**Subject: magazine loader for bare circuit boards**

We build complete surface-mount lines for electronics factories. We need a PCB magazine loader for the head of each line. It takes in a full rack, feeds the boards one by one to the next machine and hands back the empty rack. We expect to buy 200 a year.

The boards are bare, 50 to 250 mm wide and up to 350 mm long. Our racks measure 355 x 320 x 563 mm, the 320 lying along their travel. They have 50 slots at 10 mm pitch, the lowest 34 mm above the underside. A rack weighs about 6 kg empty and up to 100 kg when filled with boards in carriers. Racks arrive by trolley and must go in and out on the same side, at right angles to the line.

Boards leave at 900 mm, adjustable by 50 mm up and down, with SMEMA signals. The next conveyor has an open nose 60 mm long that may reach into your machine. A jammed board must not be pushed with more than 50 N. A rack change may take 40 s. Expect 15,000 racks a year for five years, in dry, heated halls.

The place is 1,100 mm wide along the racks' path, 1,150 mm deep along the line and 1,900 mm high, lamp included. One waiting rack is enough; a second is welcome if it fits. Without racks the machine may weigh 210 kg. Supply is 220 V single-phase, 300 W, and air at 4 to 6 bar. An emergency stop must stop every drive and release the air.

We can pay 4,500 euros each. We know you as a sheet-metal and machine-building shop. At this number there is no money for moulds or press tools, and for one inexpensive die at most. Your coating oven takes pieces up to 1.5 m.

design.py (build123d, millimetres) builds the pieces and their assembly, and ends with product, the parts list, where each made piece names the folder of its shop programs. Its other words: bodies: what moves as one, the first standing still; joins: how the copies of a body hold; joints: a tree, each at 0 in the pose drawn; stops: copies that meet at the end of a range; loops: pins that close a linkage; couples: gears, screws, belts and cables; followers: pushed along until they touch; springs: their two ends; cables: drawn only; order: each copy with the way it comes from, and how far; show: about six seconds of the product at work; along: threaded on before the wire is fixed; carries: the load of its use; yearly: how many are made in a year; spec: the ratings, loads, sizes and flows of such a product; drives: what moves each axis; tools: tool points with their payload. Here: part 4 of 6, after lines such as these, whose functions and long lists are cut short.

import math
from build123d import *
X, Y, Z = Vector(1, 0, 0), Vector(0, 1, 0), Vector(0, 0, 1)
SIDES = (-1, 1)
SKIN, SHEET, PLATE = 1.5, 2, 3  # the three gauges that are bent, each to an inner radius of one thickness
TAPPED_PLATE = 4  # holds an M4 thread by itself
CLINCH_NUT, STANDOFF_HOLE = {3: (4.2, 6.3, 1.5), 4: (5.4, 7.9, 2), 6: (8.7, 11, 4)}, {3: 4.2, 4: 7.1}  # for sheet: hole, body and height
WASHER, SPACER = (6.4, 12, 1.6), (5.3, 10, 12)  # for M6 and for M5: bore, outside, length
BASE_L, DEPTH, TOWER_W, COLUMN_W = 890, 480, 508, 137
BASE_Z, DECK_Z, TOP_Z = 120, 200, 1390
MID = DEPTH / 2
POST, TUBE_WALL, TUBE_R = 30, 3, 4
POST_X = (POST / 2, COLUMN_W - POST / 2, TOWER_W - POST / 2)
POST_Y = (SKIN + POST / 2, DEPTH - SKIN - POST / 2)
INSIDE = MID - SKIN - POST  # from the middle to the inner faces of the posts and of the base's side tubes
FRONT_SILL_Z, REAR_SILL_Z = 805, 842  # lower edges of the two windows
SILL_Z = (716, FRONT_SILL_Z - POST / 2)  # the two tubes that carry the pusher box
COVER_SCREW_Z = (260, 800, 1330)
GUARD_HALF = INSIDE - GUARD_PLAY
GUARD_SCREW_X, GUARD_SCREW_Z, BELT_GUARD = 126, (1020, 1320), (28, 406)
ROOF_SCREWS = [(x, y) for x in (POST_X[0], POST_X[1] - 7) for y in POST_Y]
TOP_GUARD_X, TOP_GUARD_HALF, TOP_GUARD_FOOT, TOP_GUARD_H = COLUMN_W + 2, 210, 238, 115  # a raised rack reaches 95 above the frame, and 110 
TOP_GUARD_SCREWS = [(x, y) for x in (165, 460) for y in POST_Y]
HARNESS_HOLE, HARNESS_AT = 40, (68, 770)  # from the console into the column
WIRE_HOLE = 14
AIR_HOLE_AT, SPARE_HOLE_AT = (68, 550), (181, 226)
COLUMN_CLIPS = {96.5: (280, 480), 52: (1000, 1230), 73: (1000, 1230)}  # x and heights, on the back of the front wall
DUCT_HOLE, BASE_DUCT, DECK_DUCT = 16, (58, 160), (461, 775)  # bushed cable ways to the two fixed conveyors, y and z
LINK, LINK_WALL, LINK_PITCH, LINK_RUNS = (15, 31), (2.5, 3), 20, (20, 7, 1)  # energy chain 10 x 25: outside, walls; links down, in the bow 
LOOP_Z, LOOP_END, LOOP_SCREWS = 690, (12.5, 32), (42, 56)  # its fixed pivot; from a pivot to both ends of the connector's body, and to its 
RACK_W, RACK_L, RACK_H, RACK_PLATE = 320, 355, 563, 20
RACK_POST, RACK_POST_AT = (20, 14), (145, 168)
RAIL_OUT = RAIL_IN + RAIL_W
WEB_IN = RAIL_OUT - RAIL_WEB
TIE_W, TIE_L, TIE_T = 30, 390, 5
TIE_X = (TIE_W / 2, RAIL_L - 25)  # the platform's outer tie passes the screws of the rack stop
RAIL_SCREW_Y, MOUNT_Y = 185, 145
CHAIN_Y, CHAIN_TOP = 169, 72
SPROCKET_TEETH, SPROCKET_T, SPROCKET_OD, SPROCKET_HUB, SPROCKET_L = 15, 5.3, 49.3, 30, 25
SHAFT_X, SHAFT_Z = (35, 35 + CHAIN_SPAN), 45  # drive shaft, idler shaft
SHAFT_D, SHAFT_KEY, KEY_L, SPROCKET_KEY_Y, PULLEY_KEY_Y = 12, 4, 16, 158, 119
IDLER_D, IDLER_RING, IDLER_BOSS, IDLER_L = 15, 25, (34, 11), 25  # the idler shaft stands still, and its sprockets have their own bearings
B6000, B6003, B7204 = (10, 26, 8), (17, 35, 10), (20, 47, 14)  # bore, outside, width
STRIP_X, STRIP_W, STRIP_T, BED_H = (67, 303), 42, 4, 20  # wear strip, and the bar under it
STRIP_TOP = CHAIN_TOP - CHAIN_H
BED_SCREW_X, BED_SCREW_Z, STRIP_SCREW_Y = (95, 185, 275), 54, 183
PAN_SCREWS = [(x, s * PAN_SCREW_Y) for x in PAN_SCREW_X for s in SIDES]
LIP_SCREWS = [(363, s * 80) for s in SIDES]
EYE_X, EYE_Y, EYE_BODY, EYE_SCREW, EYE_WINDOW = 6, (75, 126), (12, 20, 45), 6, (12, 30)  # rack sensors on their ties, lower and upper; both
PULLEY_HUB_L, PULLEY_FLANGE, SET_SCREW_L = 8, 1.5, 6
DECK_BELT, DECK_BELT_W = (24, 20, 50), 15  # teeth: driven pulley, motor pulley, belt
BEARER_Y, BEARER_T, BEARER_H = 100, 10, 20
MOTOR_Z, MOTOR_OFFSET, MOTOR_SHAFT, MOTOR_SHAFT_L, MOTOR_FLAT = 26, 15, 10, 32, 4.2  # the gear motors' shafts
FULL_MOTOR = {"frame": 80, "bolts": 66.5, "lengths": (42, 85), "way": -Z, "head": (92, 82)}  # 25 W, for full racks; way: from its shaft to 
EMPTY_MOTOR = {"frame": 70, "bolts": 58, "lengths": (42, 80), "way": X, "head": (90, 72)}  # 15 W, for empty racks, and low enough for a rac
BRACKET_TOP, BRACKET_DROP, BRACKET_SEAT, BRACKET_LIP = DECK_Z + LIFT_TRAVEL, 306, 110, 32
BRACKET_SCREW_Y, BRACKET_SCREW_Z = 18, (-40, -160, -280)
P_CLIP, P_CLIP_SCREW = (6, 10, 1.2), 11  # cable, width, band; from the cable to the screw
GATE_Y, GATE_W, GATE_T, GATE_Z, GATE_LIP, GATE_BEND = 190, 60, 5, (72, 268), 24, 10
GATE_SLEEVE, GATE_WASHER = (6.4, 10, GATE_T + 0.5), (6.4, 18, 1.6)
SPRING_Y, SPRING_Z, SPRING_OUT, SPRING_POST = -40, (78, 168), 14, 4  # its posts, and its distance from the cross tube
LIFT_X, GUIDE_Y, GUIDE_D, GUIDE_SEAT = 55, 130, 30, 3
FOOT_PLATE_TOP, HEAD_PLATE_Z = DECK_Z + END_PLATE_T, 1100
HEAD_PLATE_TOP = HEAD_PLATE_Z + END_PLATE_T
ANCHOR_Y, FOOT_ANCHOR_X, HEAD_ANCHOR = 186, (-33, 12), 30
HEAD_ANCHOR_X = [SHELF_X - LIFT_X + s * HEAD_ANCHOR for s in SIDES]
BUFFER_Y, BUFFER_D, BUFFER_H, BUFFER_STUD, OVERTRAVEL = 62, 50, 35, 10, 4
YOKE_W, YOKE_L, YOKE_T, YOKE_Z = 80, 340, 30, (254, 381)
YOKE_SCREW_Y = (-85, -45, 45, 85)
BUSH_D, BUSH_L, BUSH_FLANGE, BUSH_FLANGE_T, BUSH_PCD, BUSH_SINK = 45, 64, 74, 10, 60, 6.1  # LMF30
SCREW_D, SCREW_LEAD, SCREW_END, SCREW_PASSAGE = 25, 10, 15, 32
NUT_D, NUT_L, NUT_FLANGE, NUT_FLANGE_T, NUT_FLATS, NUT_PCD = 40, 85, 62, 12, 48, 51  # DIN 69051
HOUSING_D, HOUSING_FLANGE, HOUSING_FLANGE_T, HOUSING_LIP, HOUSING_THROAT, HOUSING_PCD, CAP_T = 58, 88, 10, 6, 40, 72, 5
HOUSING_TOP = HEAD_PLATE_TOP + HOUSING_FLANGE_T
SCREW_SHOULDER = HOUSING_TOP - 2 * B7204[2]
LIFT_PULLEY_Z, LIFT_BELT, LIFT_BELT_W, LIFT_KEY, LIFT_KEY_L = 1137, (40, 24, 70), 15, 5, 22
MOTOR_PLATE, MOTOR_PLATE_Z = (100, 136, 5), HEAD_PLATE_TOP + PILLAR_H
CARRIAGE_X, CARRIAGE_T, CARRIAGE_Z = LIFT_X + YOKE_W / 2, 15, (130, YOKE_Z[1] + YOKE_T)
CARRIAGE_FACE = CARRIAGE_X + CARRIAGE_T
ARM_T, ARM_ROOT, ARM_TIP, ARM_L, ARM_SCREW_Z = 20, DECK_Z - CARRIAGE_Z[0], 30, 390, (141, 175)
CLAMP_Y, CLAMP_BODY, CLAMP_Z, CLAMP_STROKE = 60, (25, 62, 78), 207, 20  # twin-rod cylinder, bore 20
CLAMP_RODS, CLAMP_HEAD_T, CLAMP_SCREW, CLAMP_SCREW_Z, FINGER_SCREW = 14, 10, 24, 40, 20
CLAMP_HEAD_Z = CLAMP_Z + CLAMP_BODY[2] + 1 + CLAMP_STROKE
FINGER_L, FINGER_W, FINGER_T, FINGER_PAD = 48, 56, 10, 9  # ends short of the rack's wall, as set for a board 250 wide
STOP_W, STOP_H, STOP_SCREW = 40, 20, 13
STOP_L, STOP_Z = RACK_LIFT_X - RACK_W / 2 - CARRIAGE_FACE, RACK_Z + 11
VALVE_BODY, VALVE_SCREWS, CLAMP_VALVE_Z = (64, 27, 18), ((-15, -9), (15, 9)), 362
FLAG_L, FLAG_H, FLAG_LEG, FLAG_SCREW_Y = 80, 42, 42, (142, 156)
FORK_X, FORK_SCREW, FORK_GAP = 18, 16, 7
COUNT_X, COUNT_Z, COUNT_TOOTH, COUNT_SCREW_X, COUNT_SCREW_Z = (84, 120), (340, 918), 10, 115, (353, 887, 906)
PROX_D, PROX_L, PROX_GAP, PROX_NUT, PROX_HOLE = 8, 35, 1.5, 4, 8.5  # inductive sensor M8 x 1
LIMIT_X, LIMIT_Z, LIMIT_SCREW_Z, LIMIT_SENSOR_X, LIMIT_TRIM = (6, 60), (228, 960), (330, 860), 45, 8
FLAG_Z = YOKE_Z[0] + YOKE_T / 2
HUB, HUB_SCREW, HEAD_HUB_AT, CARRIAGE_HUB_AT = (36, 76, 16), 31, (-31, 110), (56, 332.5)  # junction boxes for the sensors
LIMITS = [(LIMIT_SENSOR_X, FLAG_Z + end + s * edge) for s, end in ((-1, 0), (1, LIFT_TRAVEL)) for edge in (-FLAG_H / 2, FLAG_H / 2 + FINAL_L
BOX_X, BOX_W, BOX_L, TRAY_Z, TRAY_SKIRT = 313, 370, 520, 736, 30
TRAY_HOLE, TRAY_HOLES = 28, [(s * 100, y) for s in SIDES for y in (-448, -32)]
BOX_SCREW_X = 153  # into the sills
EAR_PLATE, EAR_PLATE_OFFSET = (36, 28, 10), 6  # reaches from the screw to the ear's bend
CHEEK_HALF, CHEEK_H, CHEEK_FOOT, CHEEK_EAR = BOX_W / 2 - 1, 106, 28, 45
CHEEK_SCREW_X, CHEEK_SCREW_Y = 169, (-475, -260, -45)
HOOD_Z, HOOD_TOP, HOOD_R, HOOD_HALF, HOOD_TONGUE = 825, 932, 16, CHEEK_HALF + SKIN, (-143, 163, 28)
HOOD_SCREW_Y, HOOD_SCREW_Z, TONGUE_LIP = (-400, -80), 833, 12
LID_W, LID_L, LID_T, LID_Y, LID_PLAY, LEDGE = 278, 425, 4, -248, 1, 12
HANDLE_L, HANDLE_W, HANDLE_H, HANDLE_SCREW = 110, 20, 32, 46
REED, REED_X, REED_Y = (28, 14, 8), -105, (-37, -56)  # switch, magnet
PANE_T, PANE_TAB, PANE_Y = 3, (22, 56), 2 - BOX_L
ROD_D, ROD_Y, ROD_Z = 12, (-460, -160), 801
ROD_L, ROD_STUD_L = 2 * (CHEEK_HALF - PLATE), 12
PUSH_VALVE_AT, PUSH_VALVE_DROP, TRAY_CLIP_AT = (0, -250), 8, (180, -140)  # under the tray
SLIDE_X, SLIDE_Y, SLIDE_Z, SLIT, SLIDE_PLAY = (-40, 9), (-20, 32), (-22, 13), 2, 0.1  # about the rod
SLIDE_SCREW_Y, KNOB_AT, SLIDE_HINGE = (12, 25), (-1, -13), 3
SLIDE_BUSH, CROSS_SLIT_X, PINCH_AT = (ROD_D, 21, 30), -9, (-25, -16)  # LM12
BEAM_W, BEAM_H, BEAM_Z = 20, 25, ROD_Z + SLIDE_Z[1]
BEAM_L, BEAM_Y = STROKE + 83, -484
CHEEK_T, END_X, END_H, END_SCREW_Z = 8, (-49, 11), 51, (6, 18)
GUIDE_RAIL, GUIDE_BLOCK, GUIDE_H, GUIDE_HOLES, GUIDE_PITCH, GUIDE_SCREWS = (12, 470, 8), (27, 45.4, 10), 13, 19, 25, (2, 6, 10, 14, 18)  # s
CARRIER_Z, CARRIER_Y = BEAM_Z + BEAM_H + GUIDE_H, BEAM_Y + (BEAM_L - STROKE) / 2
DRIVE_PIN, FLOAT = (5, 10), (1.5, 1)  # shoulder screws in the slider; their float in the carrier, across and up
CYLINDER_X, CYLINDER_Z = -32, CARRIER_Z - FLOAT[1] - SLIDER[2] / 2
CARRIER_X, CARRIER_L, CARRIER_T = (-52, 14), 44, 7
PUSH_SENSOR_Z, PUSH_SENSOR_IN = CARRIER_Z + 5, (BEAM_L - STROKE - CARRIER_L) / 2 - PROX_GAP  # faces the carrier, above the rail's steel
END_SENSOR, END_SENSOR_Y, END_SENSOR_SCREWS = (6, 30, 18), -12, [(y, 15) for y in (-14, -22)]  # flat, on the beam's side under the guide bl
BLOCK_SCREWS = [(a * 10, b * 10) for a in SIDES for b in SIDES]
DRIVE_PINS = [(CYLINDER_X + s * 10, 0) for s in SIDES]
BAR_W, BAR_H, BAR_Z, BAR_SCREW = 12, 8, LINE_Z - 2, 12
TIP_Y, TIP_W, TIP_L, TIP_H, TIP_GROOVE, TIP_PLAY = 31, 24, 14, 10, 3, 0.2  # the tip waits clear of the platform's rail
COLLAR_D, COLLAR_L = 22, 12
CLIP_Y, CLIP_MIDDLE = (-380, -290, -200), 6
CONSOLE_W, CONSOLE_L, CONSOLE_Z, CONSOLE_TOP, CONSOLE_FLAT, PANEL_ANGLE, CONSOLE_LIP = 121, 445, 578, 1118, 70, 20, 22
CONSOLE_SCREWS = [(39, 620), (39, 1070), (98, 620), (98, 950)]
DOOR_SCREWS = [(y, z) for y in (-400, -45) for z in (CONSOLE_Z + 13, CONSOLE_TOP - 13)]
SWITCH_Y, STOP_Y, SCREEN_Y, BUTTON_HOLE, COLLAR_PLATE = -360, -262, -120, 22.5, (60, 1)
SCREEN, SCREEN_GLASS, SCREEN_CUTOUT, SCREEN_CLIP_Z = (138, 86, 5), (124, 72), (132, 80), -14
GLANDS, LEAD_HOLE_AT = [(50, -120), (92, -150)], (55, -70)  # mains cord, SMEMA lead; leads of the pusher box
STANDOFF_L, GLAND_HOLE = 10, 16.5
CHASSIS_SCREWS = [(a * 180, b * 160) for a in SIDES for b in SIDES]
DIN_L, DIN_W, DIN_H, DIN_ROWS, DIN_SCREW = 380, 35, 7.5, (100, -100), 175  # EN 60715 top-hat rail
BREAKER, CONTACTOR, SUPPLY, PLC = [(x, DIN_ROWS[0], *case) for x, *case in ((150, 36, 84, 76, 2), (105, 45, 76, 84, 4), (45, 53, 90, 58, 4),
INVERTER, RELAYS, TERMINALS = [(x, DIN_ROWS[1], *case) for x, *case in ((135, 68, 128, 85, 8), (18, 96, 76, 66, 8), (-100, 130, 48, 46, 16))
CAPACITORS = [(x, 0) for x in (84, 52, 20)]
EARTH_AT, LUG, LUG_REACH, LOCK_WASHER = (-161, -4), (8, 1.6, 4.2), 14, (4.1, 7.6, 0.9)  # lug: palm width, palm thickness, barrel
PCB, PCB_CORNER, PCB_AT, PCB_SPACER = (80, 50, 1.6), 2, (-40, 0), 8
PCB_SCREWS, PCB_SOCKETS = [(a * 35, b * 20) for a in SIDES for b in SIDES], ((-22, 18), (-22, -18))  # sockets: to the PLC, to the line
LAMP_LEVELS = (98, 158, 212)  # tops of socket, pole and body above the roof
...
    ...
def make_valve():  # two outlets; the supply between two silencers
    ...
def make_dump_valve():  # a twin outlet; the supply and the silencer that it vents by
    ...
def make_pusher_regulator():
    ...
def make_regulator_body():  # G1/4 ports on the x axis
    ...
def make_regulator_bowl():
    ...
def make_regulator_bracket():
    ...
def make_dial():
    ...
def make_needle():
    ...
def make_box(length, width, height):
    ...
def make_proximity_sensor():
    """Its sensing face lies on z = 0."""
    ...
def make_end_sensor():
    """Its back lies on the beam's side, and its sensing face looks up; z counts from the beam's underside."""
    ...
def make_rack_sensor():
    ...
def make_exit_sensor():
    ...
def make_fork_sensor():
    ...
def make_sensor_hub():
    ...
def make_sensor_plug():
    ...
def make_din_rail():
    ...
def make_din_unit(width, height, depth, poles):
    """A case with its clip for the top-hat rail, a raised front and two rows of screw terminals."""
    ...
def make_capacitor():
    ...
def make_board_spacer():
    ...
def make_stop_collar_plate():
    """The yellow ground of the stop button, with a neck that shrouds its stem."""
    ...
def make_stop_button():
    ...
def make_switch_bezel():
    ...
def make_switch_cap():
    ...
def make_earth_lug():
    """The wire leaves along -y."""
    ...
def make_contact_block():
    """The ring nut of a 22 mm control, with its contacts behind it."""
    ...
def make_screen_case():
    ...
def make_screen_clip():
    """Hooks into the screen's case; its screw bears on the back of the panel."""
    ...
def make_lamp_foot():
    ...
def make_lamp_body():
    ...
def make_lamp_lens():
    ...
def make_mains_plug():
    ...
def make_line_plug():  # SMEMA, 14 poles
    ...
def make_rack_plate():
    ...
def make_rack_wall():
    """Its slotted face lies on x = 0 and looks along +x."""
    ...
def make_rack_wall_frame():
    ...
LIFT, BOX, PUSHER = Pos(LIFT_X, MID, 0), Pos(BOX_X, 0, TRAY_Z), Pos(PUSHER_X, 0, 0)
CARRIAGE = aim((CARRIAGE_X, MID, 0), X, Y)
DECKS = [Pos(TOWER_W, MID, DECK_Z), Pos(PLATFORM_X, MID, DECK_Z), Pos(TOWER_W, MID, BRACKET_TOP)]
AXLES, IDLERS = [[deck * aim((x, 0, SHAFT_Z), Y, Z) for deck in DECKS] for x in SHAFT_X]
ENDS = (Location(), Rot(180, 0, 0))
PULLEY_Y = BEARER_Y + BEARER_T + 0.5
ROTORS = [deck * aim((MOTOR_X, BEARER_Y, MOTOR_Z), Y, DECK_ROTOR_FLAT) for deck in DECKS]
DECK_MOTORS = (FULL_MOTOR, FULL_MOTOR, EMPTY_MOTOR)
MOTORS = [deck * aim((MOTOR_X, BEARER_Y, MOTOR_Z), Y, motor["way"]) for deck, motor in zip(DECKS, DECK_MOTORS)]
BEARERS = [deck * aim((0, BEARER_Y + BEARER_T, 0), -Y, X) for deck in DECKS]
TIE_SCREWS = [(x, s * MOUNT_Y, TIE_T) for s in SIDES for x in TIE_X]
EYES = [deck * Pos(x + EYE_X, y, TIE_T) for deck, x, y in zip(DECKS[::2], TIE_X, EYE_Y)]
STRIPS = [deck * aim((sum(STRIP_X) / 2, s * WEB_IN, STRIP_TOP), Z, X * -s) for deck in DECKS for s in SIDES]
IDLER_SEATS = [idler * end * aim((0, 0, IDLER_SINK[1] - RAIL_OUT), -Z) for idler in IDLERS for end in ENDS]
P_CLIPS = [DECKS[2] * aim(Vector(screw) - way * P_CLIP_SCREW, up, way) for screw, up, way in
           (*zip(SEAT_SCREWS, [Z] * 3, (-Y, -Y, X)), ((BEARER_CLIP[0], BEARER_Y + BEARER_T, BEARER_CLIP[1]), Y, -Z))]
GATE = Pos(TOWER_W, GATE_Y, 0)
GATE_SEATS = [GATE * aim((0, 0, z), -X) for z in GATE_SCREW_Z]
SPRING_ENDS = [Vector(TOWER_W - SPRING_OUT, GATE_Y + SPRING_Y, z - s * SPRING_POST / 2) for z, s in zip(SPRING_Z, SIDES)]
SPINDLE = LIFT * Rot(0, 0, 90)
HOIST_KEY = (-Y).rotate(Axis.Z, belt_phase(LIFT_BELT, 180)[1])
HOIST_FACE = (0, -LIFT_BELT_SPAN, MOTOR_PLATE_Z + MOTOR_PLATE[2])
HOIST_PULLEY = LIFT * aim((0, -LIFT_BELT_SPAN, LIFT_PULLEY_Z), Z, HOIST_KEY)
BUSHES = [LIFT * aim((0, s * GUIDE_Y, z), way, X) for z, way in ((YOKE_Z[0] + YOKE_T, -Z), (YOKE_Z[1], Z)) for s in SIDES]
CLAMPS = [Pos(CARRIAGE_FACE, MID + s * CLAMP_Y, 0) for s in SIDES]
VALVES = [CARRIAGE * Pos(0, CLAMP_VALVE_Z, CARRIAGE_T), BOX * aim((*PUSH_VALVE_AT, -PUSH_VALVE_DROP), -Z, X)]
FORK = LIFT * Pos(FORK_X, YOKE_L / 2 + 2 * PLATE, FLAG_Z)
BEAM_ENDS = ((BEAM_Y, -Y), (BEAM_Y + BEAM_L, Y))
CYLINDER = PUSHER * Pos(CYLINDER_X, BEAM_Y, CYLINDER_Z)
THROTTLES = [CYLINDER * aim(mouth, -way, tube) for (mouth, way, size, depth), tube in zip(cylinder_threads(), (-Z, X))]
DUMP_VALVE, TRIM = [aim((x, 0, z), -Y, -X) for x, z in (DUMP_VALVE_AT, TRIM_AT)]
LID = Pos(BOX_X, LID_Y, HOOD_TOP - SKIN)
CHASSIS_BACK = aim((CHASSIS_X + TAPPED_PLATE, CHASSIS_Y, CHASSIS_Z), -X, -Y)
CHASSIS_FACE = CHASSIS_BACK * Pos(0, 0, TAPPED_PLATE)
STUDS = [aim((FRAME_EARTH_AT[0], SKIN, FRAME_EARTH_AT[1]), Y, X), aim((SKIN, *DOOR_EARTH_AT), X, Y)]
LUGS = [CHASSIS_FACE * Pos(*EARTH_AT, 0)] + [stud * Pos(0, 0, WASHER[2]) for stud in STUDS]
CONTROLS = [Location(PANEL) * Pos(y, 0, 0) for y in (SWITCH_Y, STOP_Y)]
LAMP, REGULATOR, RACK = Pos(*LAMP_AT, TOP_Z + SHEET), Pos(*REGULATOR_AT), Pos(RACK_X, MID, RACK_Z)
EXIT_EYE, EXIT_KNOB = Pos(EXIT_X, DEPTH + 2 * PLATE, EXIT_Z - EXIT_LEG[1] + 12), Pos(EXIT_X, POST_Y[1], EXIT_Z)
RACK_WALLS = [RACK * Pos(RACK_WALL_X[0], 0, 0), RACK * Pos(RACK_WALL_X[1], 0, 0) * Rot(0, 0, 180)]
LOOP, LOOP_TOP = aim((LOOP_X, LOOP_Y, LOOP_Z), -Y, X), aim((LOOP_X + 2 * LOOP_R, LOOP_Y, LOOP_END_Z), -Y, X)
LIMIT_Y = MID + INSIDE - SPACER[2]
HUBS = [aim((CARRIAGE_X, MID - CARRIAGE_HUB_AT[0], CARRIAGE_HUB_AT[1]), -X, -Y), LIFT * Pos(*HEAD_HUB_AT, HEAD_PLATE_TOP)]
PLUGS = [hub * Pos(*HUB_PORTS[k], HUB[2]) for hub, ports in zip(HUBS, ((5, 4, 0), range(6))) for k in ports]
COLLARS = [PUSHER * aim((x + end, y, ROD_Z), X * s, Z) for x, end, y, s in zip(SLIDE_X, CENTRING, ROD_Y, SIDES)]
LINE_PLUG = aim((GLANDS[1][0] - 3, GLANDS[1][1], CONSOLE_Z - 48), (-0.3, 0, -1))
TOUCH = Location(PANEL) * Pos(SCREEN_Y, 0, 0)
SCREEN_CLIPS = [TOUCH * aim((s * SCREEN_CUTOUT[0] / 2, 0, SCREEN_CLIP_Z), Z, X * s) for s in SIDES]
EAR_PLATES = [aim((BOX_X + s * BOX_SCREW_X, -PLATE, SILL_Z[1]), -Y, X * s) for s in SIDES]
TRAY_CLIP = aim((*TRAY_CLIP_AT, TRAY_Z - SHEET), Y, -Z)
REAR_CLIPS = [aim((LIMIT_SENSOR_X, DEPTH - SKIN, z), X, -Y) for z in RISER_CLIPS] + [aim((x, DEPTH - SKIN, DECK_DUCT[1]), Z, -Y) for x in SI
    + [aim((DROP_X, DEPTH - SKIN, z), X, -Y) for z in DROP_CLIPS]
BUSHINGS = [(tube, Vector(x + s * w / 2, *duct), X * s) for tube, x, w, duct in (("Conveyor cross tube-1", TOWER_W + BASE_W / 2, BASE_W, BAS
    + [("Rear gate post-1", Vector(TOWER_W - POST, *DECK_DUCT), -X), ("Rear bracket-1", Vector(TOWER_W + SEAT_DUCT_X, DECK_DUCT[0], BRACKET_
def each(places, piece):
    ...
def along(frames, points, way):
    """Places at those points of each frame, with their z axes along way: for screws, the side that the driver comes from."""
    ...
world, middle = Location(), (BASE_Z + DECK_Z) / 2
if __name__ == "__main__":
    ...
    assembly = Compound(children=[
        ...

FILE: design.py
        *each([Pos(x, y, TOP_Z + SHEET) for x, y in ROOF_SCREWS], make_button_screw(5, 12)),  # Roof screw
        Pos(TOP_GUARD_X, MID, TOP_Z) * make_top_guard(),  # Top guard-1
        Pos(TOP_GUARD_X - SKIN, MID, TOP_Z) * make_top_guard_end(),  # Top guard end-1
        *each([Pos(x, y, TOP_Z + SKIN) for x, y in TOP_GUARD_SCREWS], make_button_screw(5, 12)),  # Top guard screw
        Pos(0, MID, 0) * make_service_cover(),  # Service cover-1
        *each(along(world, [(-SKIN, y, z) for y in POST_Y for z in COVER_SCREW_Z], -X), make_button_screw(5, 12)),  # Service cover screw
        Pos(COLUMN_W, MID, 0) * make_inner_cover(),  # Inner cover-1
        *each([aim((GUARD_SCREW_X, MID + s * (GUARD_HALF - SKIN), z), Y * -s) for s in SIDES for z in GUARD_SCREW_Z], make_button_screw(4, 12)),  # Inner cover screw
        Pos(COLUMN_W - SKIN, MID, HEAD_PLATE_TOP) * make_belt_guard(),  # Belt guard-1
        Pos(TOWER_W, 0, BRACKET_TOP) * make_front_bracket(),  # Front bracket-1
        Pos(TOWER_W, DEPTH, BRACKET_TOP) * make_rear_bracket(),  # Rear bracket-1
        *each(along(world, [(TOWER_W + PLATE, y, BRACKET_TOP + z) for y in (BRACKET_SCREW_Y, DEPTH - BRACKET_SCREW_Y) for z in BRACKET_SCREW_Z], X), make_cap_screw(6, 16)),  # Bracket screw
        *each(along(DECKS[2], [(x, y, -PLATE) for x, y, z in TIE_SCREWS], -Z), make_clinch_nut(6)),  # Bracket nut

        *each([deck * Pos(0, -RAIL_OUT, TIE_T) for deck in DECKS], make_front_rail()),  # Front rail
        *each([deck * Pos(0, RAIL_OUT, TIE_T) for deck in DECKS], make_rear_rail()),  # Rear rail
        *each([deck * Pos(x, 0, 0) for deck in DECKS for x in TIE_X], make_tie()),  # Tie
        *each(along(DECKS, [(x, s * RAIL_SCREW_Y, 0) for s in SIDES for x in TIE_X], -Z), make_sunk_screw(5, 16)),  # Rail screw
        *each(along(DECKS[0], TIE_SCREWS, Z), make_cap_screw(6, 20)),  # Lower tie screw
        *each(along(DECKS[1], TIE_SCREWS, Z), make_cap_screw(6, 16)),  # Platform tie screw
        *each(along(DECKS[2], TIE_SCREWS, Z), make_cap_screw(6, 12)),  # Upper tie screw
        *each([strip * Pos(0, 0, -STRIP_T) for strip in STRIPS], make_chain_bed()),  # Chain bed
        *each([deck * aim((x, s * (WEB_IN - STRIP_W), BED_SCREW_Z), Y * -s) for deck in DECKS for s in SIDES for x in BED_SCREW_X], make_cap_screw(5, 50)),  # Bed screw
        *each(STRIPS, make_wear_strip()),  # Wear strip
        *each(along(STRIPS, strip_screws(STRIP_SCREW_Y), Z), make_sunk_screw(4, 12)),  # Strip screw
        *each(AXLES, make_conveyor_shaft()),  # Conveyor shaft
        *each([axle * end * Pos(0, 0, -WEB_IN - B6000[2]) for axle in AXLES for end in ENDS], make_inner_ring(*B6000)),  # Shaft bearing inner ring
        *each([axle * end * Pos(0, 0, -WEB_IN - B6000[2]) for axle in AXLES for end in ENDS], make_outer_ring(*B6000)),  # Shaft bearing outer ring
        *each([axle * end * Pos(0, 0, -CHAIN_Y) for axle in AXLES for end in ENDS], make_sprocket()),  # Sprocket
        *each([axle * end * Pos(0, 0, -SPROCKET_KEY_Y) for axle in AXLES for end in ENDS], make_key(SHAFT_D, SHAFT_KEY, KEY_L)),  # Sprocket key
        *each([axle * end * aim((7.5 + SET_SCREW_L, 0, SPROCKET_L / 2 - CHAIN_Y), X) for axle in AXLES for end in ENDS], make_set_screw()),  # Sprocket set screw
        *each([idler * Pos(0, 0, -WEB_IN) for idler in IDLERS], make_idler_shaft()),  # Idler shaft
        *each([idler * end * Pos(0, 0, -CHAIN_Y) for idler in IDLERS for end in ENDS], make_idler_hub()),  # Idler hub
        *each([idler * end * Pos(0, 0, -CHAIN_Y) * Rot(0, 0, 180) for idler in IDLERS for end in ENDS], make_idler_sprocket()),  # Idler sprocket
        *each([idler * end * aim((IDLER_D / 2 + SET_SCREW_L, 0, SPROCKET_L / 2 - CHAIN_Y), X) for idler in IDLERS for end in ENDS], make_set_screw()),  # Idler set screw
        *each(IDLER_SEATS, make_sleeve(*WASHER)),  # Idler washer
        *each([seat * Pos(0, 0, WASHER[2]) for seat in IDLER_SEATS], make_cap_screw(6, 20)),  # Idler screw
        *each([deck * aim((SHAFT_X[0], s * CHAIN_Y, SHAFT_Z), -Y, X) for deck in DECKS for s in SIDES], make_chain()),  # Chain
        *each([axle * Pos(0, 0, PULLEY_Y) for axle in AXLES], make_pulley(DECK_BELT[0], DECK_BELT_W, SHAFT_D, SHAFT_KEY)),  # Shaft pulley
        *each([axle * Pos(0, 0, PULLEY_KEY_Y) for axle in AXLES], make_key(SHAFT_D, SHAFT_KEY, KEY_L)),  # Pulley key
        *each(along(AXLES, [(7.5 + SET_SCREW_L, 0, PULLEY_Y + PULLEY_HUB_L / 2)], X), make_set_screw()),  # Pulley set screw
        *each(BEARERS[:2], make_motor_bearer()),  # Motor bearer
        BEARERS[2] * make_upper_motor_bearer(),  # Upper motor bearer-1
        *each(along(DECKS, [(x, BEARER_Y + BEARER_T / 2, 0) for x in TIE_X], -Z), make_sunk_screw(5, 16)),  # Bearer screw
        *each(MOTORS[:2], make_conveyor_motor(FULL_MOTOR)),  # Conveyor motor
        *each(ROTORS[:2], make_conveyor_motor_shaft()),  # Conveyor motor shaft
        MOTORS[2] * make_conveyor_motor(EMPTY_MOTOR),  # Upper conveyor motor-1
        ROTORS[2] * make_conveyor_motor_shaft(),  # Upper conveyor motor shaft-1
        *each([place * Pos(x, y, BEARER_T) for place, motor in zip(MOTORS, DECK_MOTORS) for x, y in motor_screws(motor)], make_button_screw(5, 20)),  # Conveyor motor screw
        *each([rotor * Pos(0, 0, PULLEY_Y - BEARER_Y) for rotor in ROTORS], make_pulley(DECK_BELT[1], DECK_BELT_W, MOTOR_SHAFT, 0)),  # Motor pulley
        *each(along(ROTORS, [(MOTOR_FLAT + SET_SCREW_L, 0, PULLEY_Y - BEARER_Y + PULLEY_HUB_L / 2)], X), make_set_screw()),  # Motor set screw
        *each([deck * aim((SHAFT_X[0], PULLEY_Y + belt_middle(DECK_BELT_W), SHAFT_Z), -Y, X.rotate(Axis.Y, DECK_BELT_TILT)) for deck in DECKS], make_belt(DECK_BELT, DECK_BELT_W, 90 + DECK_BELT_TILT)),  # Conveyor belt
        *each([deck * Pos(0, 0, STRIP_TOP) for deck in DECKS], make_centre_plate()),  # Centre plate
        *each(along(DECKS, [(x, y, STRIP_TOP + SKIN) for x, y in PAN_SCREWS], Z), make_button_screw(4, 16)),  # Centre plate screw
        DECKS[2] * Pos(0, 0, STRIP_TOP + SKIN) * make_end_lip(),  # End lip-1
        *each(along(DECKS[2], [(x, y, STRIP_TOP + 2 * SKIN) for x, y in LIP_SCREWS], Z), make_button_screw(4, 8)),  # Lip screw
        *each(along(DECKS[2], [(x, y, STRIP_TOP) for x, y in LIP_SCREWS], -Z), make_nut(4, 7, 3.2)),  # Lip nut
        *each(EYES, make_rack_sensor()),  # Rack sensor
        *each(along(EYES, [(0, s * EYE_SCREW, -TIE_T) for s in SIDES], -Z), make_sunk_screw(3, 10)),  # Rack sensor screw
        *each(P_CLIPS, make_p_clip()),  # P-clip
        *each([clip * Pos(P_CLIP_SCREW, 0, 2 * P_CLIP[2]) for clip in P_CLIPS], make_button_screw(4, 8)),  # P-clip screw
        GATE * make_rack_stop(),  # Rack stop-1
        *each(GATE_SEATS, make_sleeve(*GATE_SLEEVE)),  # Stop sleeve
        *each([seat * Pos(0, 0, GATE_SLEEVE[2]) for seat in GATE_SEATS], make_sleeve(*GATE_WASHER)),  # Stop washer
        *each([seat * Pos(0, 0, GATE_SLEEVE[2] + GATE_WASHER[2]) for seat in GATE_SEATS], make_cap_screw(6, 20)),  # Stop screw
        GATE * aim((-GATE_T, SPRING_Y, SPRING_Z[0]), -X) * make_spring_post(SPRING_OUT - GATE_T, GATE_T),  # Short spring post-1
        GATE * aim((0, SPRING_Y, SPRING_Z[1]), -X) * make_spring_post(SPRING_OUT, 12),  # Long spring post-1
        Pos(SPRING_ENDS[0]) * make_stop_spring(),  # Stop spring-1

        LIFT * Pos(0, 0, DECK_Z) * make_foot_plate(),  # Foot plate-1
        LIFT * Pos(0, 0, HEAD_PLATE_Z) * make_head_plate(),  # Head plate-1
        *each(along(LIFT, [(x, s * ANCHOR_Y, FOOT_PLATE_TOP) for x in FOOT_ANCHOR_X for s in SIDES], Z), make_cap_screw(6, 30)),  # Foot plate screw
        *each(along(LIFT, [(x, s * ANCHOR_Y, HEAD_PLATE_TOP) for x in HEAD_ANCHOR_X for s in SIDES], Z), make_cap_screw(6, 25)),  # Head plate screw
        *each([LIFT * Pos(0, s * GUIDE_Y, FOOT_PLATE_TOP - GUIDE_SEAT) for s in SIDES], make_guide_shaft()),  # Guide shaft

        *each([LIFT * aim((0, s * GUIDE_Y, z), way) for z, way in ((DECK_Z, -Z), (HEAD_PLATE_TOP, Z)) for s in SIDES], make_sunk_screw(10, 30)),  # Guide shaft screw
        *each([LIFT * aim((0, s * BUFFER_Y, z), way) for z, way in ((FOOT_PLATE_TOP, Z), (HEAD_PLATE_Z, -Z)) for s in SIDES], make_buffer()),  # Buffer
        SPINDLE * make_ball_screw(),  # Ball screw-1
        LIFT * Pos(0, 0, YOKE_Z[0]) * make_ball_nut(),  # Ball nut-1
        *each(along(LIFT, [(x, y, YOKE_Z[0] - NUT_FLANGE_T) for x, y in NUT_SCREWS], -Z), make_cap_screw(6, 25)),  # Ball nut screw
        LIFT * Pos(0, 0, FOOT_PLATE_TOP - B6003[2]) * make_inner_ring(*B6003),  # Floating bearing inner ring-1
        LIFT * Pos(0, 0, FOOT_PLATE_TOP - B6003[2]) * make_outer_ring(*B6003),  # Floating bearing outer ring-1
        LIFT * Pos(0, 0, FOOT_PLATE_TOP - B6003[2] - 1) * make_circlip(),  # Circlip-1
        LIFT * Pos(0, 0, HOUSING_TOP) * make_bearing_housing(),  # Bearing housing-1
        *each([LIFT * Pos(0, 0, SCREW_SHOULDER + k * B7204[2]) for k in range(2)], make_inner_ring(*B7204)),  # Fixed bearing inner ring
        *each([LIFT * Pos(0, 0, SCREW_SHOULDER + k * B7204[2]) for k in range(2)], make_outer_ring(*B7204)),  # Fixed bearing outer ring
        LIFT * Pos(0, 0, HOUSING_TOP) * make_bearing_cap(),  # Bearing cap-1
        *each(along(LIFT, [(x, y, HOUSING_TOP + CAP_T) for x, y in HOUSING_SCREWS], Z), make_cap_screw(6, 25)),  # Housing screw
        LIFT * Pos(0, 0, HOUSING_TOP) * make_lock_nut(),  # Lock nut-1
        SPINDLE * Pos(0, 0, LIFT_PULLEY_Z) * make_pulley(LIFT_BELT[0], LIFT_BELT_W, SCREW_END, LIFT_KEY),  # Screw pulley-1
        HOIST_PULLEY * make_pulley(LIFT_BELT[1], LIFT_BELT_W, SCREW_END, LIFT_KEY),  # Lift motor pulley-1
        *each([place * Pos(0, 0, 13) for place in (SPINDLE * Pos(0, 0, LIFT_PULLEY_Z), HOIST_PULLEY)], make_key(SCREW_END, LIFT_KEY, LIFT_KEY_L)),  # Lift key
        *each(along([SPINDLE * Pos(0, 0, LIFT_PULLEY_Z), HOIST_PULLEY], [(9.5 + SET_SCREW_L, 0, PULLEY_HUB_L / 2)], X), make_set_screw()),  # Lift set screw
        LIFT * aim((0, 0, LIFT_PULLEY_Z + belt_middle(LIFT_BELT_W)), Z, -Y) * make_belt(LIFT_BELT, LIFT_BELT_W, 180),  # Lift belt-1
        *each([LIFT * Pos(x, HOIST_Y + y, HEAD_PLATE_TOP) for x, y in PILLARS], make_pillar()),  # Pillar
        LIFT * Pos(0, HOIST_Y, MOTOR_PLATE_Z) * make_motor_plate(),  # Motor plate-1
        *each(along(LIFT, [(x, HOIST_Y + y, HOIST_FACE[2]) for x, y in PILLARS], Z), make_cap_screw(6, 70)),  # Pillar screw
        LIFT * aim(HOIST_FACE, -Z, -Y) * make_lift_motor(),  # Lift motor-1
        LIFT * aim(HOIST_FACE, -Z, HOIST_KEY) * make_lift_motor_shaft(),  # Lift motor shaft-1
        *each(along(LIFT, [(x, HOIST_Y + y, MOTOR_PLATE_Z) for x, y in HOIST_SCREWS], -Z), make_cap_screw(6, 16)),  # Lift motor screw
        LIFT * Pos(0, 0, YOKE_Z[0]) * make_lower_yoke(),  # Lower yoke-1
        LIFT * aim((0, 0, YOKE_Z[1] + YOKE_T), -Z, X) * make_upper_yoke(),  # Upper yoke-1
        *each(BUSHES, make_ball_bush()),  # Ball bush
        *each(along(BUSHES, [(x, y, BUSH_SINK - BUSH_FLANGE_T) for x, y in ring(BUSH_PCD, DIAGONALS)], -Z), make_cap_screw(6, 16)),  # Bush screw
        CARRIAGE * make_carriage_plate(),  # Carriage plate-1
        *each(along(CARRIAGE, [(y, z + YOKE_T / 2, CARRIAGE_T) for z in YOKE_Z for y in YOKE_SCREW_Y], Z), make_sunk_screw(8, 35)),  # Yoke screw
        *each([aim((CARRIAGE_FACE, MID + s * MOUNT_Y + ARM_T / 2, DECK_Z), -Y, X) for s in SIDES], make_arm()),  # Arm
        *each(along(CARRIAGE, [(s * MOUNT_Y, z, 0) for s in SIDES for z in ARM_SCREW_Z], -Z), make_sunk_screw(8, 35)),  # Arm screw
        *each([clamp * Pos(0, 0, CLAMP_Z) for clamp in CLAMPS], make_clamp_cylinder()),  # Clamp cylinder
        *each([clamp * Pos(0, 0, CLAMP_HEAD_Z) for clamp in CLAMPS], make_clamp_rods()),  # Clamp rods
        *each(along(CLAMPS, [(CLAMP_BODY[0], s * CLAMP_SCREW, CLAMP_Z + CLAMP_SCREW_Z) for s in SIDES], X), make_cap_screw(4, 35)),  # Clamp screw
        *each([clamp * Pos(0, 0, CLAMP_HEAD_Z + CLAMP_HEAD_T) for clamp in CLAMPS], make_clamp_finger()),  # Clamp finger
        *each(along(CLAMPS, [(CLAMP_BODY[0] / 2, s * FINGER_SCREW, CLAMP_HEAD_Z + CLAMP_HEAD_T + FINGER_T) for s in SIDES], Z), make_cap_screw(5, 16)),  # Finger screw
        CARRIAGE * Pos(0, STOP_Z, CARRIAGE_T) * make_back_stop(),  # Back stop-1
        *each(along(CARRIAGE, [(s * STOP_SCREW, STOP_Z, CARRIAGE_T + STOP_L - 10) for s in SIDES], Z), make_cap_screw(5, 40)),  # Back stop screw
        *each(VALVES, make_valve()),  # Valve
        *each(along(VALVES, [(x, y, VALVE_BODY[2]) for x, y in VALVE_SCREWS], Z), make_cap_screw(3, 25)),  # Valve screw
        LIFT * Pos(0, 0, FLAG_Z) * make_flag(),  # Flag-1
        *each(along(LIFT, [(-YOKE_W / 2 - PLATE, y, FLAG_Z) for y in FLAG_SCREW_Y], -X), make_button_screw(4, 10)),  # Flag screw
        FORK * make_fork_sensor(),  # Count sensor-1
        *each(along(FORK, [(0, 2, s * FORK_SCREW) for s in SIDES], Y), make_cap_screw(3, 5)),  # Count sensor screw
        aim((0, MID + INSIDE, 0), -Y, X) * make_count_bar(),  # Count bar-1
        *each(along(world, [(COUNT_SCREW_X, MID + INSIDE - SHEET, z) for z in COUNT_SCREW_Z], -Y), make_button_screw(4, 12)),  # Count bar screw
        *each(along(world, [(POST_X[0], LIMIT_Y, z) for z in LIMIT_SCREW_Z], Y) + [Pos(x, POST_Y[1], REAR_SILL_Z) for x in EXIT_SCREW_X], make_sleeve(*SPACER)),  # Rail spacer
        aim((0, LIMIT_Y, 0), -Y, X) * make_limit_rail(),  # Limit rail-1
        *each(along(world, [(POST_X[0], LIMIT_Y - TAPPED_PLATE, z) for z in LIMIT_SCREW_Z], -Y), make_cap_screw(5, 30)),  # Limit rail screw
        *each(along(world, [(x, FORK.position.Y + PROX_GAP, z) for x, z in LIMITS], -Y), make_proximity_sensor()),  # Limit sensor
        *each([Pos(x, LIMIT_Y - y, z) * Rot(90, 0, 0) for y in (TAPPED_PLATE, -PROX_NUT) for x, z in LIMITS], make_nut(PROX_D, 13, PROX_NUT)),  # Limit sensor nut
        CARRIAGE * Pos(0, STOP_Z, CARRIAGE_T + STOP_L - 1) * make_proximity_sensor(),  # Rack home sensor-1
        *each(HUBS, make_sensor_hub()),  # Sensor hub
        *each(along(HUBS, [(0, s * HUB_SCREW, 3) for s in SIDES], Z), make_cap_screw(4, 10)),  # Sensor hub screw
        *each(PLUGS, make_sensor_plug()),  # Sensor plug
        LOOP * make_energy_chain(),  # Energy chain-1
        LOOP_TOP * make_energy_chain_end(),  # Energy chain end-1
        *each([end * aim((0, y, s * LINK[1] / 2), Z * -s) for end, s in ((LOOP, 1), (LOOP_TOP, -1)) for y in LOOP_SCREWS], make_button_screw(4, 12)),  # Energy chain screw
        *each([aim(point, -way) for tube, point, way in BUSHINGS], make_cable_bushing(TUBE_WALL)),  # Cable bushing
        aim((TOWER_W + PLATE, *DECK_DUCT), -X) * make_cable_bushing(PLATE + TUBE_WALL),  # Bracket bushing-1

        BOX * make_tray(),  # Tray-1
        BOX * make_left_cheek(),  # Left cheek-1
        BOX * make_right_cheek(),  # Right cheek-1
        *each(along(world, [(BOX_X + s * BOX_SCREW_X, -SHEET, SILL_Z[0]) for s in SIDES], -Y), make_cap_screw(6, 16)),  # Tray screw
        *each(EAR_PLATES, make_ear_plate()),  # Ear plate
        *each(along(EAR_PLATES, [(0, 0, EAR_PLATE[2])], Z), make_cap_screw(6, 30)),  # Ear screw
        *each(along(BOX, [(s * CHEEK_SCREW_X, CHEEK_SCREW_Y[0], PLATE + PANE_T) for s in SIDES], Z), make_cap_screw(5, 16)),  # End guard screw
        *each(along(BOX, [(s * CHEEK_SCREW_X, y, PLATE) for y in CHEEK_SCREW_Y[1:] for s in SIDES], Z), make_cap_screw(5, 12)),  # Cheek screw
        *each([VALVES[1] * Pos(x, y, -PUSH_VALVE_DROP) for x, y in VALVE_SCREWS], make_sleeve(3, STANDOFF_HOLE[3], PUSH_VALVE_DROP)),  # Valve standoff
        *each([BOX * aim((x, y, 0), -Z) for x, y in TRAY_HOLES[:2]] + [LAMP * aim((0, 0, 0), -Z)], make_grommet(TRAY_HOLE, SHEET)),  # Wide grommet
        *each(along(BOX, [(s * CHEEK_SCREW_X, y, -SHEET) for y in CHEEK_SCREW_Y for s in SIDES], -Z), make_nut(5, 8, 4.7)),  # Cheek nut
        BOX * Pos(0, PANE_Y, PLATE) * make_end_guard(),  # End guard-1
        Pos(BOX_X, 0, HOOD_TOP) * make_hood(),  # Hood-1
        Pos(BOX_X, SKIN - BOX_L, HOOD_Z) * make_hood_front(),  # Hood front-1
        LID * Pos(0, 0, -SKIN) * make_lid_ledge(),  # Lid ledge-1
        *each(along(world, [(BOX_X + x, y, HOOD_SCREW_Z) for x in (PLATE - CHEEK_HALF, HOOD_HALF) for y in HOOD_SCREW_Y], X), make_button_screw(4, 8)),  # Hood screw
        *each(along(world, [(BOX_X + x, y, HOOD_SCREW_Z) for x in (-HOOD_HALF, CHEEK_HALF - PLATE) for y in HOOD_SCREW_Y], -X), make_clinch_nut(4)),  # Hood nut
        LID * make_lid(),  # Lid-1
        LID * Pos(0, 0, LID_T) * make_handle(),  # Handle-1
        *each(along(LID, [(0, s * HANDLE_SCREW, 0) for s in SIDES], -Z), make_button_screw(5, 12)),  # Handle screw
        Pos(BOX_X + REED_X, REED_Y[0], HOOD_TOP - 2 * SKIN - REED[2]) * make_box(*REED),  # Lid switch-1
        Pos(BOX_X + REED_X, REED_Y[1], HOOD_TOP - SKIN - REED[2]) * make_box(*REED),  # Lid magnet-1
        *each(along(world, [(BOX_X - ROD_L / 2, y, ROD_Z) for y in ROD_Y], X), make_cross_rod()),  # Cross rod
        *each(along(world, [(BOX_X - CHEEK_HALF, y, ROD_Z) for y in ROD_Y], X), make_rod_stud()),  # Rod stud
        *each(along(world, [(BOX_X + CHEEK_HALF, y, ROD_Z) for y in ROD_Y], X), make_button_screw(6, 16)),  # Rod screw
        *each(COLLARS, make_stop_collar()),  # Stop collar
        *each(along(COLLARS, [(ROD_D / 2 + SET_SCREW_L, 0, COLLAR_L / 2)], X), make_set_screw()),  # Collar set screw

        *each([PUSHER * Pos(0, y, ROD_Z) for y in ROD_Y], make_slide_block()),  # Slide block
        *each(along(PUSHER, [(SLIDE_X[0], y, ROD_Z) for y in ROD_Y], X), make_sleeve(SLIDE_BUSH[0] + 0.04, *SLIDE_BUSH[1:])),  # Slide bush
        *each(along(PUSHER, [(PINCH_AT[0], y + SLIDE_Y[0], ROD_Z + PINCH_AT[1]) for y in ROD_Y], -Y), make_cap_screw(4, 30)),  # Pinch screw
        *each(along(PUSHER, [(KNOB_AT[0], y + SLIDE_Y[0], ROD_Z + KNOB_AT[1]) for y in ROD_Y], -Y), make_knob()),  # Clamp knob
        PUSHER * Pos(0, 0, BEAM_Z) * make_pusher_beam(),  # Pusher beam-1
        *each(along(PUSHER, [(0, rod + y, BEAM_Z + BEAM_H - 10) for rod in ROD_Y for y in SLIDE_SCREW_Y], Z), make_cap_screw(4, 25)),  # Beam screw
        *each([PUSHER * aim((0, y, BEAM_Z), -Y, X) for y in (BEAM_Y, BEAM_Y + BEAM_L + CHEEK_T)], make_cylinder_plate()),  # Cylinder plate
        *each([PUSHER * aim(Vector(0, y, BEAM_Z + z) + out * CHEEK_T, out) for y, out in BEAM_ENDS for z in END_SCREW_Z], make_cap_screw(4, 16)),  # Cylinder plate screw
        CYLINDER * make_pusher_cylinder(),  # Pusher cylinder-1
        PUSHER * Pos(CYLINDER_X, CARRIER_Y, CYLINDER_Z) * make_pusher_slider(),  # Pusher slider-1
        *each([CYLINDER * aim(Vector(mouth) - way * CHEEK_T, -way) for mouth, way, size, depth in cylinder_threads()[2:]], make_cap_screw(4, 16)),  # Cylinder screw
        *each(THROTTLES, make_elbow(5, 12, 20, 14)),  # Throttle
        PUSHER * aim((0, BEAM_Y + PUSH_SENSOR_IN, PUSH_SENSOR_Z), Y) * make_proximity_sensor(),  # Pusher sensor-1
        *each([PUSHER * aim((0, BEAM_Y - seat, PUSH_SENSOR_Z), -Y, X) for seat in (CHEEK_T, -PROX_NUT)], make_nut(PROX_D, 13, PROX_NUT)),  # Pusher sensor nut
        PUSHER * Pos(BEAM_W / 2, 0, BEAM_Z) * make_end_sensor(),  # End sensor-1
        *each(along(PUSHER, [(BEAM_W / 2 + END_SENSOR[0], y, BEAM_Z + z) for y, z in END_SENSOR_SCREWS], X), make_cap_screw(3, 12)),  # End sensor screw
        PUSHER * Pos(0, 0, BEAM_Z + BEAM_H) * make_profile_rail(),  # Profile rail-1
        PUSHER * Pos(0, CARRIER_Y, CARRIER_Z) * make_guide_block(),  # Guide block-1
        *each(along(PUSHER, [(0, GUIDE_HOLE_Y[k], BEAM_Z + BEAM_H + 3.5) for k in GUIDE_SCREWS], Z), make_cap_screw(3, 10)),  # Profile rail screw
        PUSHER * Pos(0, CARRIER_Y, CARRIER_Z) * make_pusher_carrier(),  # Pusher carrier-1
        *each(along(PUSHER, [(x, CARRIER_Y + y, CARRIER_Z + CARRIER_T) for x, y in BLOCK_SCREWS], Z), make_cap_screw(3, 10)),  # Guide block screw
        *each([PUSHER * Pos(x, CARRIER_Y + y, CARRIER_Z - FLOAT[1]) for x, y in DRIVE_PINS], make_drive_pin()),  # Drive pin
        PUSHER * Pos(0, 0, BAR_Z) * make_push_bar(),  # Push bar-1
        *each(along(PUSHER, [(0, CARRIER_Y + s * BAR_SCREW, BAR_Z + BAR_H) for s in SIDES], Z), make_cap_screw(4, 16)),  # Push bar screw
        PUSHER * aim((0, TIP_Y, BAR_Z + BAR_H / 2), -Y, X) * make_pusher_tip(),  # Pusher tip-1
        PUSHER * aim((0, TIP_Y - 6, BAR_Z + BAR_H / 2), Y) * make_cap_screw(3, 12),  # Tip screw-1
        *each([PUSHER * Pos(BEAM_W / 2, y, BEAM_Z + BEAM_H / 2) for y in CLIP_Y], make_cable_clip()),  # Cable clip
        *each([aim((x, SKIN, z), X, Y) for x, heights in COLUMN_CLIPS.items() for z in heights] + [TRAY_CLIP] + REAR_CLIPS, make_cable_clip()),  # Harness clip

        world * make_console_shell(),  # Console shell-1
        Pos(0, SKIN - CONSOLE_L, 0) * make_console_front(),  # Console front-1
        world * make_console_back(),  # Console back-1
        *each(along(world, [(x, -PLATE, z) for x, z in CONSOLE_SCREWS], -Y), make_cap_screw(6, 10)),  # Console screw
        *each(along(world, [(x, SKIN, z) for x, z in CONSOLE_SCREWS], Y), make_clinch_nut(6)),  # Console nut
        world * make_console_door(),  # Console door-1
        *each(along(world, [(2 * SKIN, y, z) for y, z in DOOR_SCREWS], X), make_clinch_nut(4)),  # Door nut
        *each(along(world, [(0, y, z) for y, z in DOOR_SCREWS], -X), make_button_screw(4, 6)),  # Door screw
        *each([CHASSIS_BACK * Pos(x, y, -STANDOFF_L) for x, y in CHASSIS_SCREWS], make_sleeve(4, STANDOFF_HOLE[4], STANDOFF_L)),  # Standoff
        CHASSIS_BACK * make_electrical_plate(),  # Electrical plate-1
        *each([CHASSIS_FACE * Pos(x, y, 0) for x, y in CHASSIS_SCREWS], make_button_screw(4, 8)),  # Electrical plate screw
        *each(STUDS, make_earth_stud()),  # Earth stud
        *each(STUDS, make_sleeve(*WASHER)),  # Stud washer
        *each(LUGS, make_earth_lug()),  # Earth lug
        *each([lug * Pos(0, 0, LUG[1]) for lug in LUGS], make_sleeve(*LOCK_WASHER)),  # Earth lock washer
        LUGS[0] * Pos(0, 0, LUG[1] + LOCK_WASHER[2]) * make_button_screw(4, 8),  # Earth screw-1
        *each([lug * Pos(0, 0, LUG[1] + LOCK_WASHER[2]) for lug in LUGS[1:]], make_nut(4, 7, 3.2)),  # Earth nut
        *each([CHASSIS_FACE * Pos(0, y, 0) for y in DIN_ROWS], make_din_rail()),  # DIN rail
        *each([CHASSIS_FACE * Pos(s * DIN_SCREW, y, 1) for y in DIN_ROWS for s in SIDES], make_button_screw(4, 6)),  # DIN rail screw
        CHASSIS_FACE * Pos(*BREAKER[:2], 0) * make_din_unit(*BREAKER[2:]),  # Breaker-1
        CHASSIS_FACE * Pos(*CONTACTOR[:2], 0) * make_din_unit(*CONTACTOR[2:]),  # Main contactor-1
        CHASSIS_FACE * Pos(*SUPPLY[:2], 0) * make_din_unit(*SUPPLY[2:]),  # Power supply-1
        CHASSIS_FACE * Pos(*PLC[:2], 0) * make_din_unit(*PLC[2:]),  # PLC-1
        CHASSIS_FACE * Pos(*INVERTER[:2], 0) * make_din_unit(*INVERTER[2:]),  # Inverter-1
        CHASSIS_FACE * Pos(*RELAYS[:2], 0) * make_din_unit(*RELAYS[2:]),  # Relays-1
        CHASSIS_FACE * Pos(*TERMINALS[:2], 0) * make_din_unit(*TERMINALS[2:]),  # Terminals-1
        *each([CHASSIS_FACE * Pos(x, y, 0) for x, y in CAPACITORS[:2]], make_capacitor()),  # Conveyor capacitor
        CHASSIS_FACE * Pos(*CAPACITORS[2], 0) * make_capacitor(),  # Upper conveyor capacitor-1
        *each([CHASSIS_FACE * Pos(x, y + 24, 2) for x, y in CAPACITORS], make_button_screw(4, 6)),  # Capacitor screw
        *each([CHASSIS_FACE * Pos(*PCB_AT, 0) * Pos(x, y, 0) for x, y in PCB_SCREWS], make_board_spacer()),  # Board spacer
        CHASSIS_FACE * Pos(*PCB_AT, PCB_SPACER) * make_interface_board(),  # Interface board-1
        *each([CHASSIS_FACE * Pos(*PCB_AT, 0) * Pos(x, y, PCB_SPACER + PCB[2]) for x, y in PCB_SCREWS], make_button_screw(3, 6)),  # Board screw
        CONTROLS[0] * make_sleeve(BUTTON_HOLE, *COLLAR_PLATE),  # Switch collar-1
        CONTROLS[0] * Pos(0, 0, COLLAR_PLATE[1]) * make_switch_bezel(),  # Power switch-1
        CONTROLS[0] * Pos(0, 0, COLLAR_PLATE[1]) * make_switch_cap(),  # Power switch cap-1
        CONTROLS[1] * make_stop_collar_plate(),  # Stop button collar-1
        CONTROLS[1] * Pos(0, 0, COLLAR_PLATE[1]) * make_stop_button(),  # Stop button-1
        *each([control * aim((0, 0, -SKIN), -Z, X) for control in CONTROLS], make_contact_block()),  # Contact block
        TOUCH * make_screen_case(),  # Touch screen-1
        TOUCH * Pos(0, 0, SCREEN[2] - 1.5) * make_box(*SCREEN_GLASS, 1),  # Touch screen glass-1
        *each(SCREEN_CLIPS, make_screen_clip()),  # Screen clip
        *each(along(SCREEN_CLIPS, [(5, 0, -SKIN - SCREEN_CLIP_Z - 16)], -Z), make_cap_screw(4, 16)),  # Screen clip screw
        *each(along(world, [(x, y, CONSOLE_Z) for x, y in GLANDS], -Z), make_gland()),  # Gland
        *each([Pos(x, y, CONSOLE_Z + SKIN) for x, y in GLANDS], make_nut(16, 22, 5)),  # Gland nut
        aim((HARNESS_AT[0], -PLATE, HARNESS_AT[1]), Y) * make_grommet(HARNESS_HOLE, PLATE + SKIN),  # Harness grommet-1
        *each([aim((AIR_HOLE_AT[0], 0, AIR_HOLE_AT[1]), Y), aim((EXIT_HOLE_AT[0], DEPTH, EXIT_HOLE_AT[1]), -Y), Pos(*LEAD_HOLE_AT, CONSOLE_Z)], make_grommet(WIRE_HOLE, SKIN)),  # Grommet
        aim((SPARE_HOLE_AT[0], 0, SPARE_HOLE_AT[1]), Y) * make_hole_plug(),  # Hole plug-1
        aim(PLUG_AT, -Z) * Pos(0, 0, -60) * make_mains_plug(),  # Mains plug-1
        LINE_PLUG * make_line_plug(),  # Line plug-1

        LAMP * make_lamp_foot(),  # Lamp foot-1
        LAMP * Pos(0, 0, LAMP_LEVELS[0]) * make_sleeve(15, 17, LAMP_LEVELS[1] - LAMP_LEVELS[0]),  # Lamp pole-1
        LAMP * make_lamp_body(),  # Lamp body-1
        LAMP * make_lamp_lens(),  # Lamp lens-1
        *each([LAMP * Pos(x, y, 4) for x, y in LAMP_SCREWS], make_button_screw(4, 8)),  # Lamp screw
        *each(along(LAMP, [(x, y, -SHEET) for x, y in LAMP_SCREWS], -Z), make_clinch_nut(4)),  # Lamp nut
        REGULATOR * make_regulator_body(),  # Regulator-1
        REGULATOR * Pos(0, 0, 16) * make_sleeve(30, 38, 9),  # Regulator ring-1
        REGULATOR * aim((0, -38, -12), -Y, X) * make_dial(),  # Regulator dial-1
        REGULATOR * aim((0, -39, -12), -Y, X) * Rot(0, 0, 225) * make_needle(),  # Regulator needle-1

        REGULATOR * make_regulator_bowl(),  # Regulator bowl-1
        REGULATOR * make_regulator_bracket(),  # Regulator bracket-1
        REGULATOR * aim((-20, 0, 0), -X, -Z) * make_elbow(13.16, 16, 22, 17),  # Air inlet-1
        REGULATOR * aim((20, 0, 0), X, Z) * make_elbow(13.16, 18, 24, 17),  # Air outlet-1
        *each(along(REGULATOR, [(x, -REGULATOR_AT[1] - SHEET, z) for x, z in REGULATOR_SCREWS], -Y), make_cap_screw(4, 10)),  # Regulator screw
        *each(along(REGULATOR, [(x, SKIN - REGULATOR_AT[1], z) for x, z in REGULATOR_SCREWS], Y), make_nut(4, 7, 3.2)),  # Regulator nut
        DUMP_VALVE * make_dump_valve(),  # Dump valve-1
        TRIM * make_pusher_regulator(),  # Pusher regulator-1
        *each(along([DUMP_VALVE, TRIM], [(x, y, VALVE_BODY[2]) for x, y in VALVE_SCREWS], Z), make_cap_screw(3, 25)),  # Wall screw
        *each(along([DUMP_VALVE, TRIM], [(x, y, -SKIN) for x, y in VALVE_SCREWS], -Z), make_clinch_nut(3)),  # Wall nut
        Pos(0, POST_Y[1], EXIT_Z - PLATE) * make_exit_rail(),  # Exit rail-1
        *each([Pos(x, POST_Y[1], EXIT_Z) for x in EXIT_SCREW_X], make_button_screw(5, 30)),  # Exit rail screw
        EXIT_KNOB * Pos(0, 0, -PLATE) * make_slot_nut(),  # Slot nut-1
        Pos(EXIT_X, DEPTH, EXIT_Z) * make_exit_slide(),  # Exit slide-1
        EXIT_KNOB * Pos(0, 0, PLATE) * make_exit_knob(),  # Exit knob-1
        EXIT_EYE * make_exit_sensor(),  # Exit sensor-1
        *each(along(EXIT_EYE, [(s * 6, EXIT_EYE_T, 0) for s in SIDES], Y), make_cap_screw(3, 12)),  # Exit sensor screw

        *each([RACK, RACK * aim((0, 0, RACK_H), -Z, X)], make_rack_plate()),  # Rack plate
        *each([RACK * Pos(a * RACK_POST_AT[0], b * RACK_POST_AT[1], RACK_PLATE) for a in SIDES for b in SIDES], make_box(*RACK_POST, RACK_H - 2 * RACK_PLATE)),  # Rack post
        *each([RACK * Pos(0, s * 110, z) for z in (RACK_PLATE, RACK_H - RACK_PLATE - 4) for s in SIDES], make_box(RACK_W - 44, 24, 4)),  # Rack slide
        *each(RACK_WALLS, make_rack_wall()),  # Rack wall
        *each(RACK_WALLS, make_rack_wall_frame()),  # Rack wall frame
    ])


# ================================================================ product
COAT, BRIGHT, BLACK = "#e6e5e3 paint", "aluminium", "black plastic"
S235, DC01, AL, ACETAL = "mild steel S235", "steel DC01", "aluminium 6061-T6", "acetal (POM)"


def of(name, count=1, batch=0):
    """The names of one batch of a piece's copies."""
    return [f"{name}-{batch * count + k + 1}" for k in range(count)]


def one(*names):
    return [f"{name}-1" for name in names]


def made(material, finish, *names):
    return {name: {"folder": name.lower().replace(" ", "_"), "material": material, "finish": finish} for name in names}


def standard(size, *names, finish="zinc steel"):
    return {name: {"bought": size, "finish": finish} for name in names}


def bought(what, material, finish, grams, *threads, **more):
    return {"bought": what, "material": material, "finish": finish, "grams": grams, **({"threads": list(threads)} if threads else {}), **more}
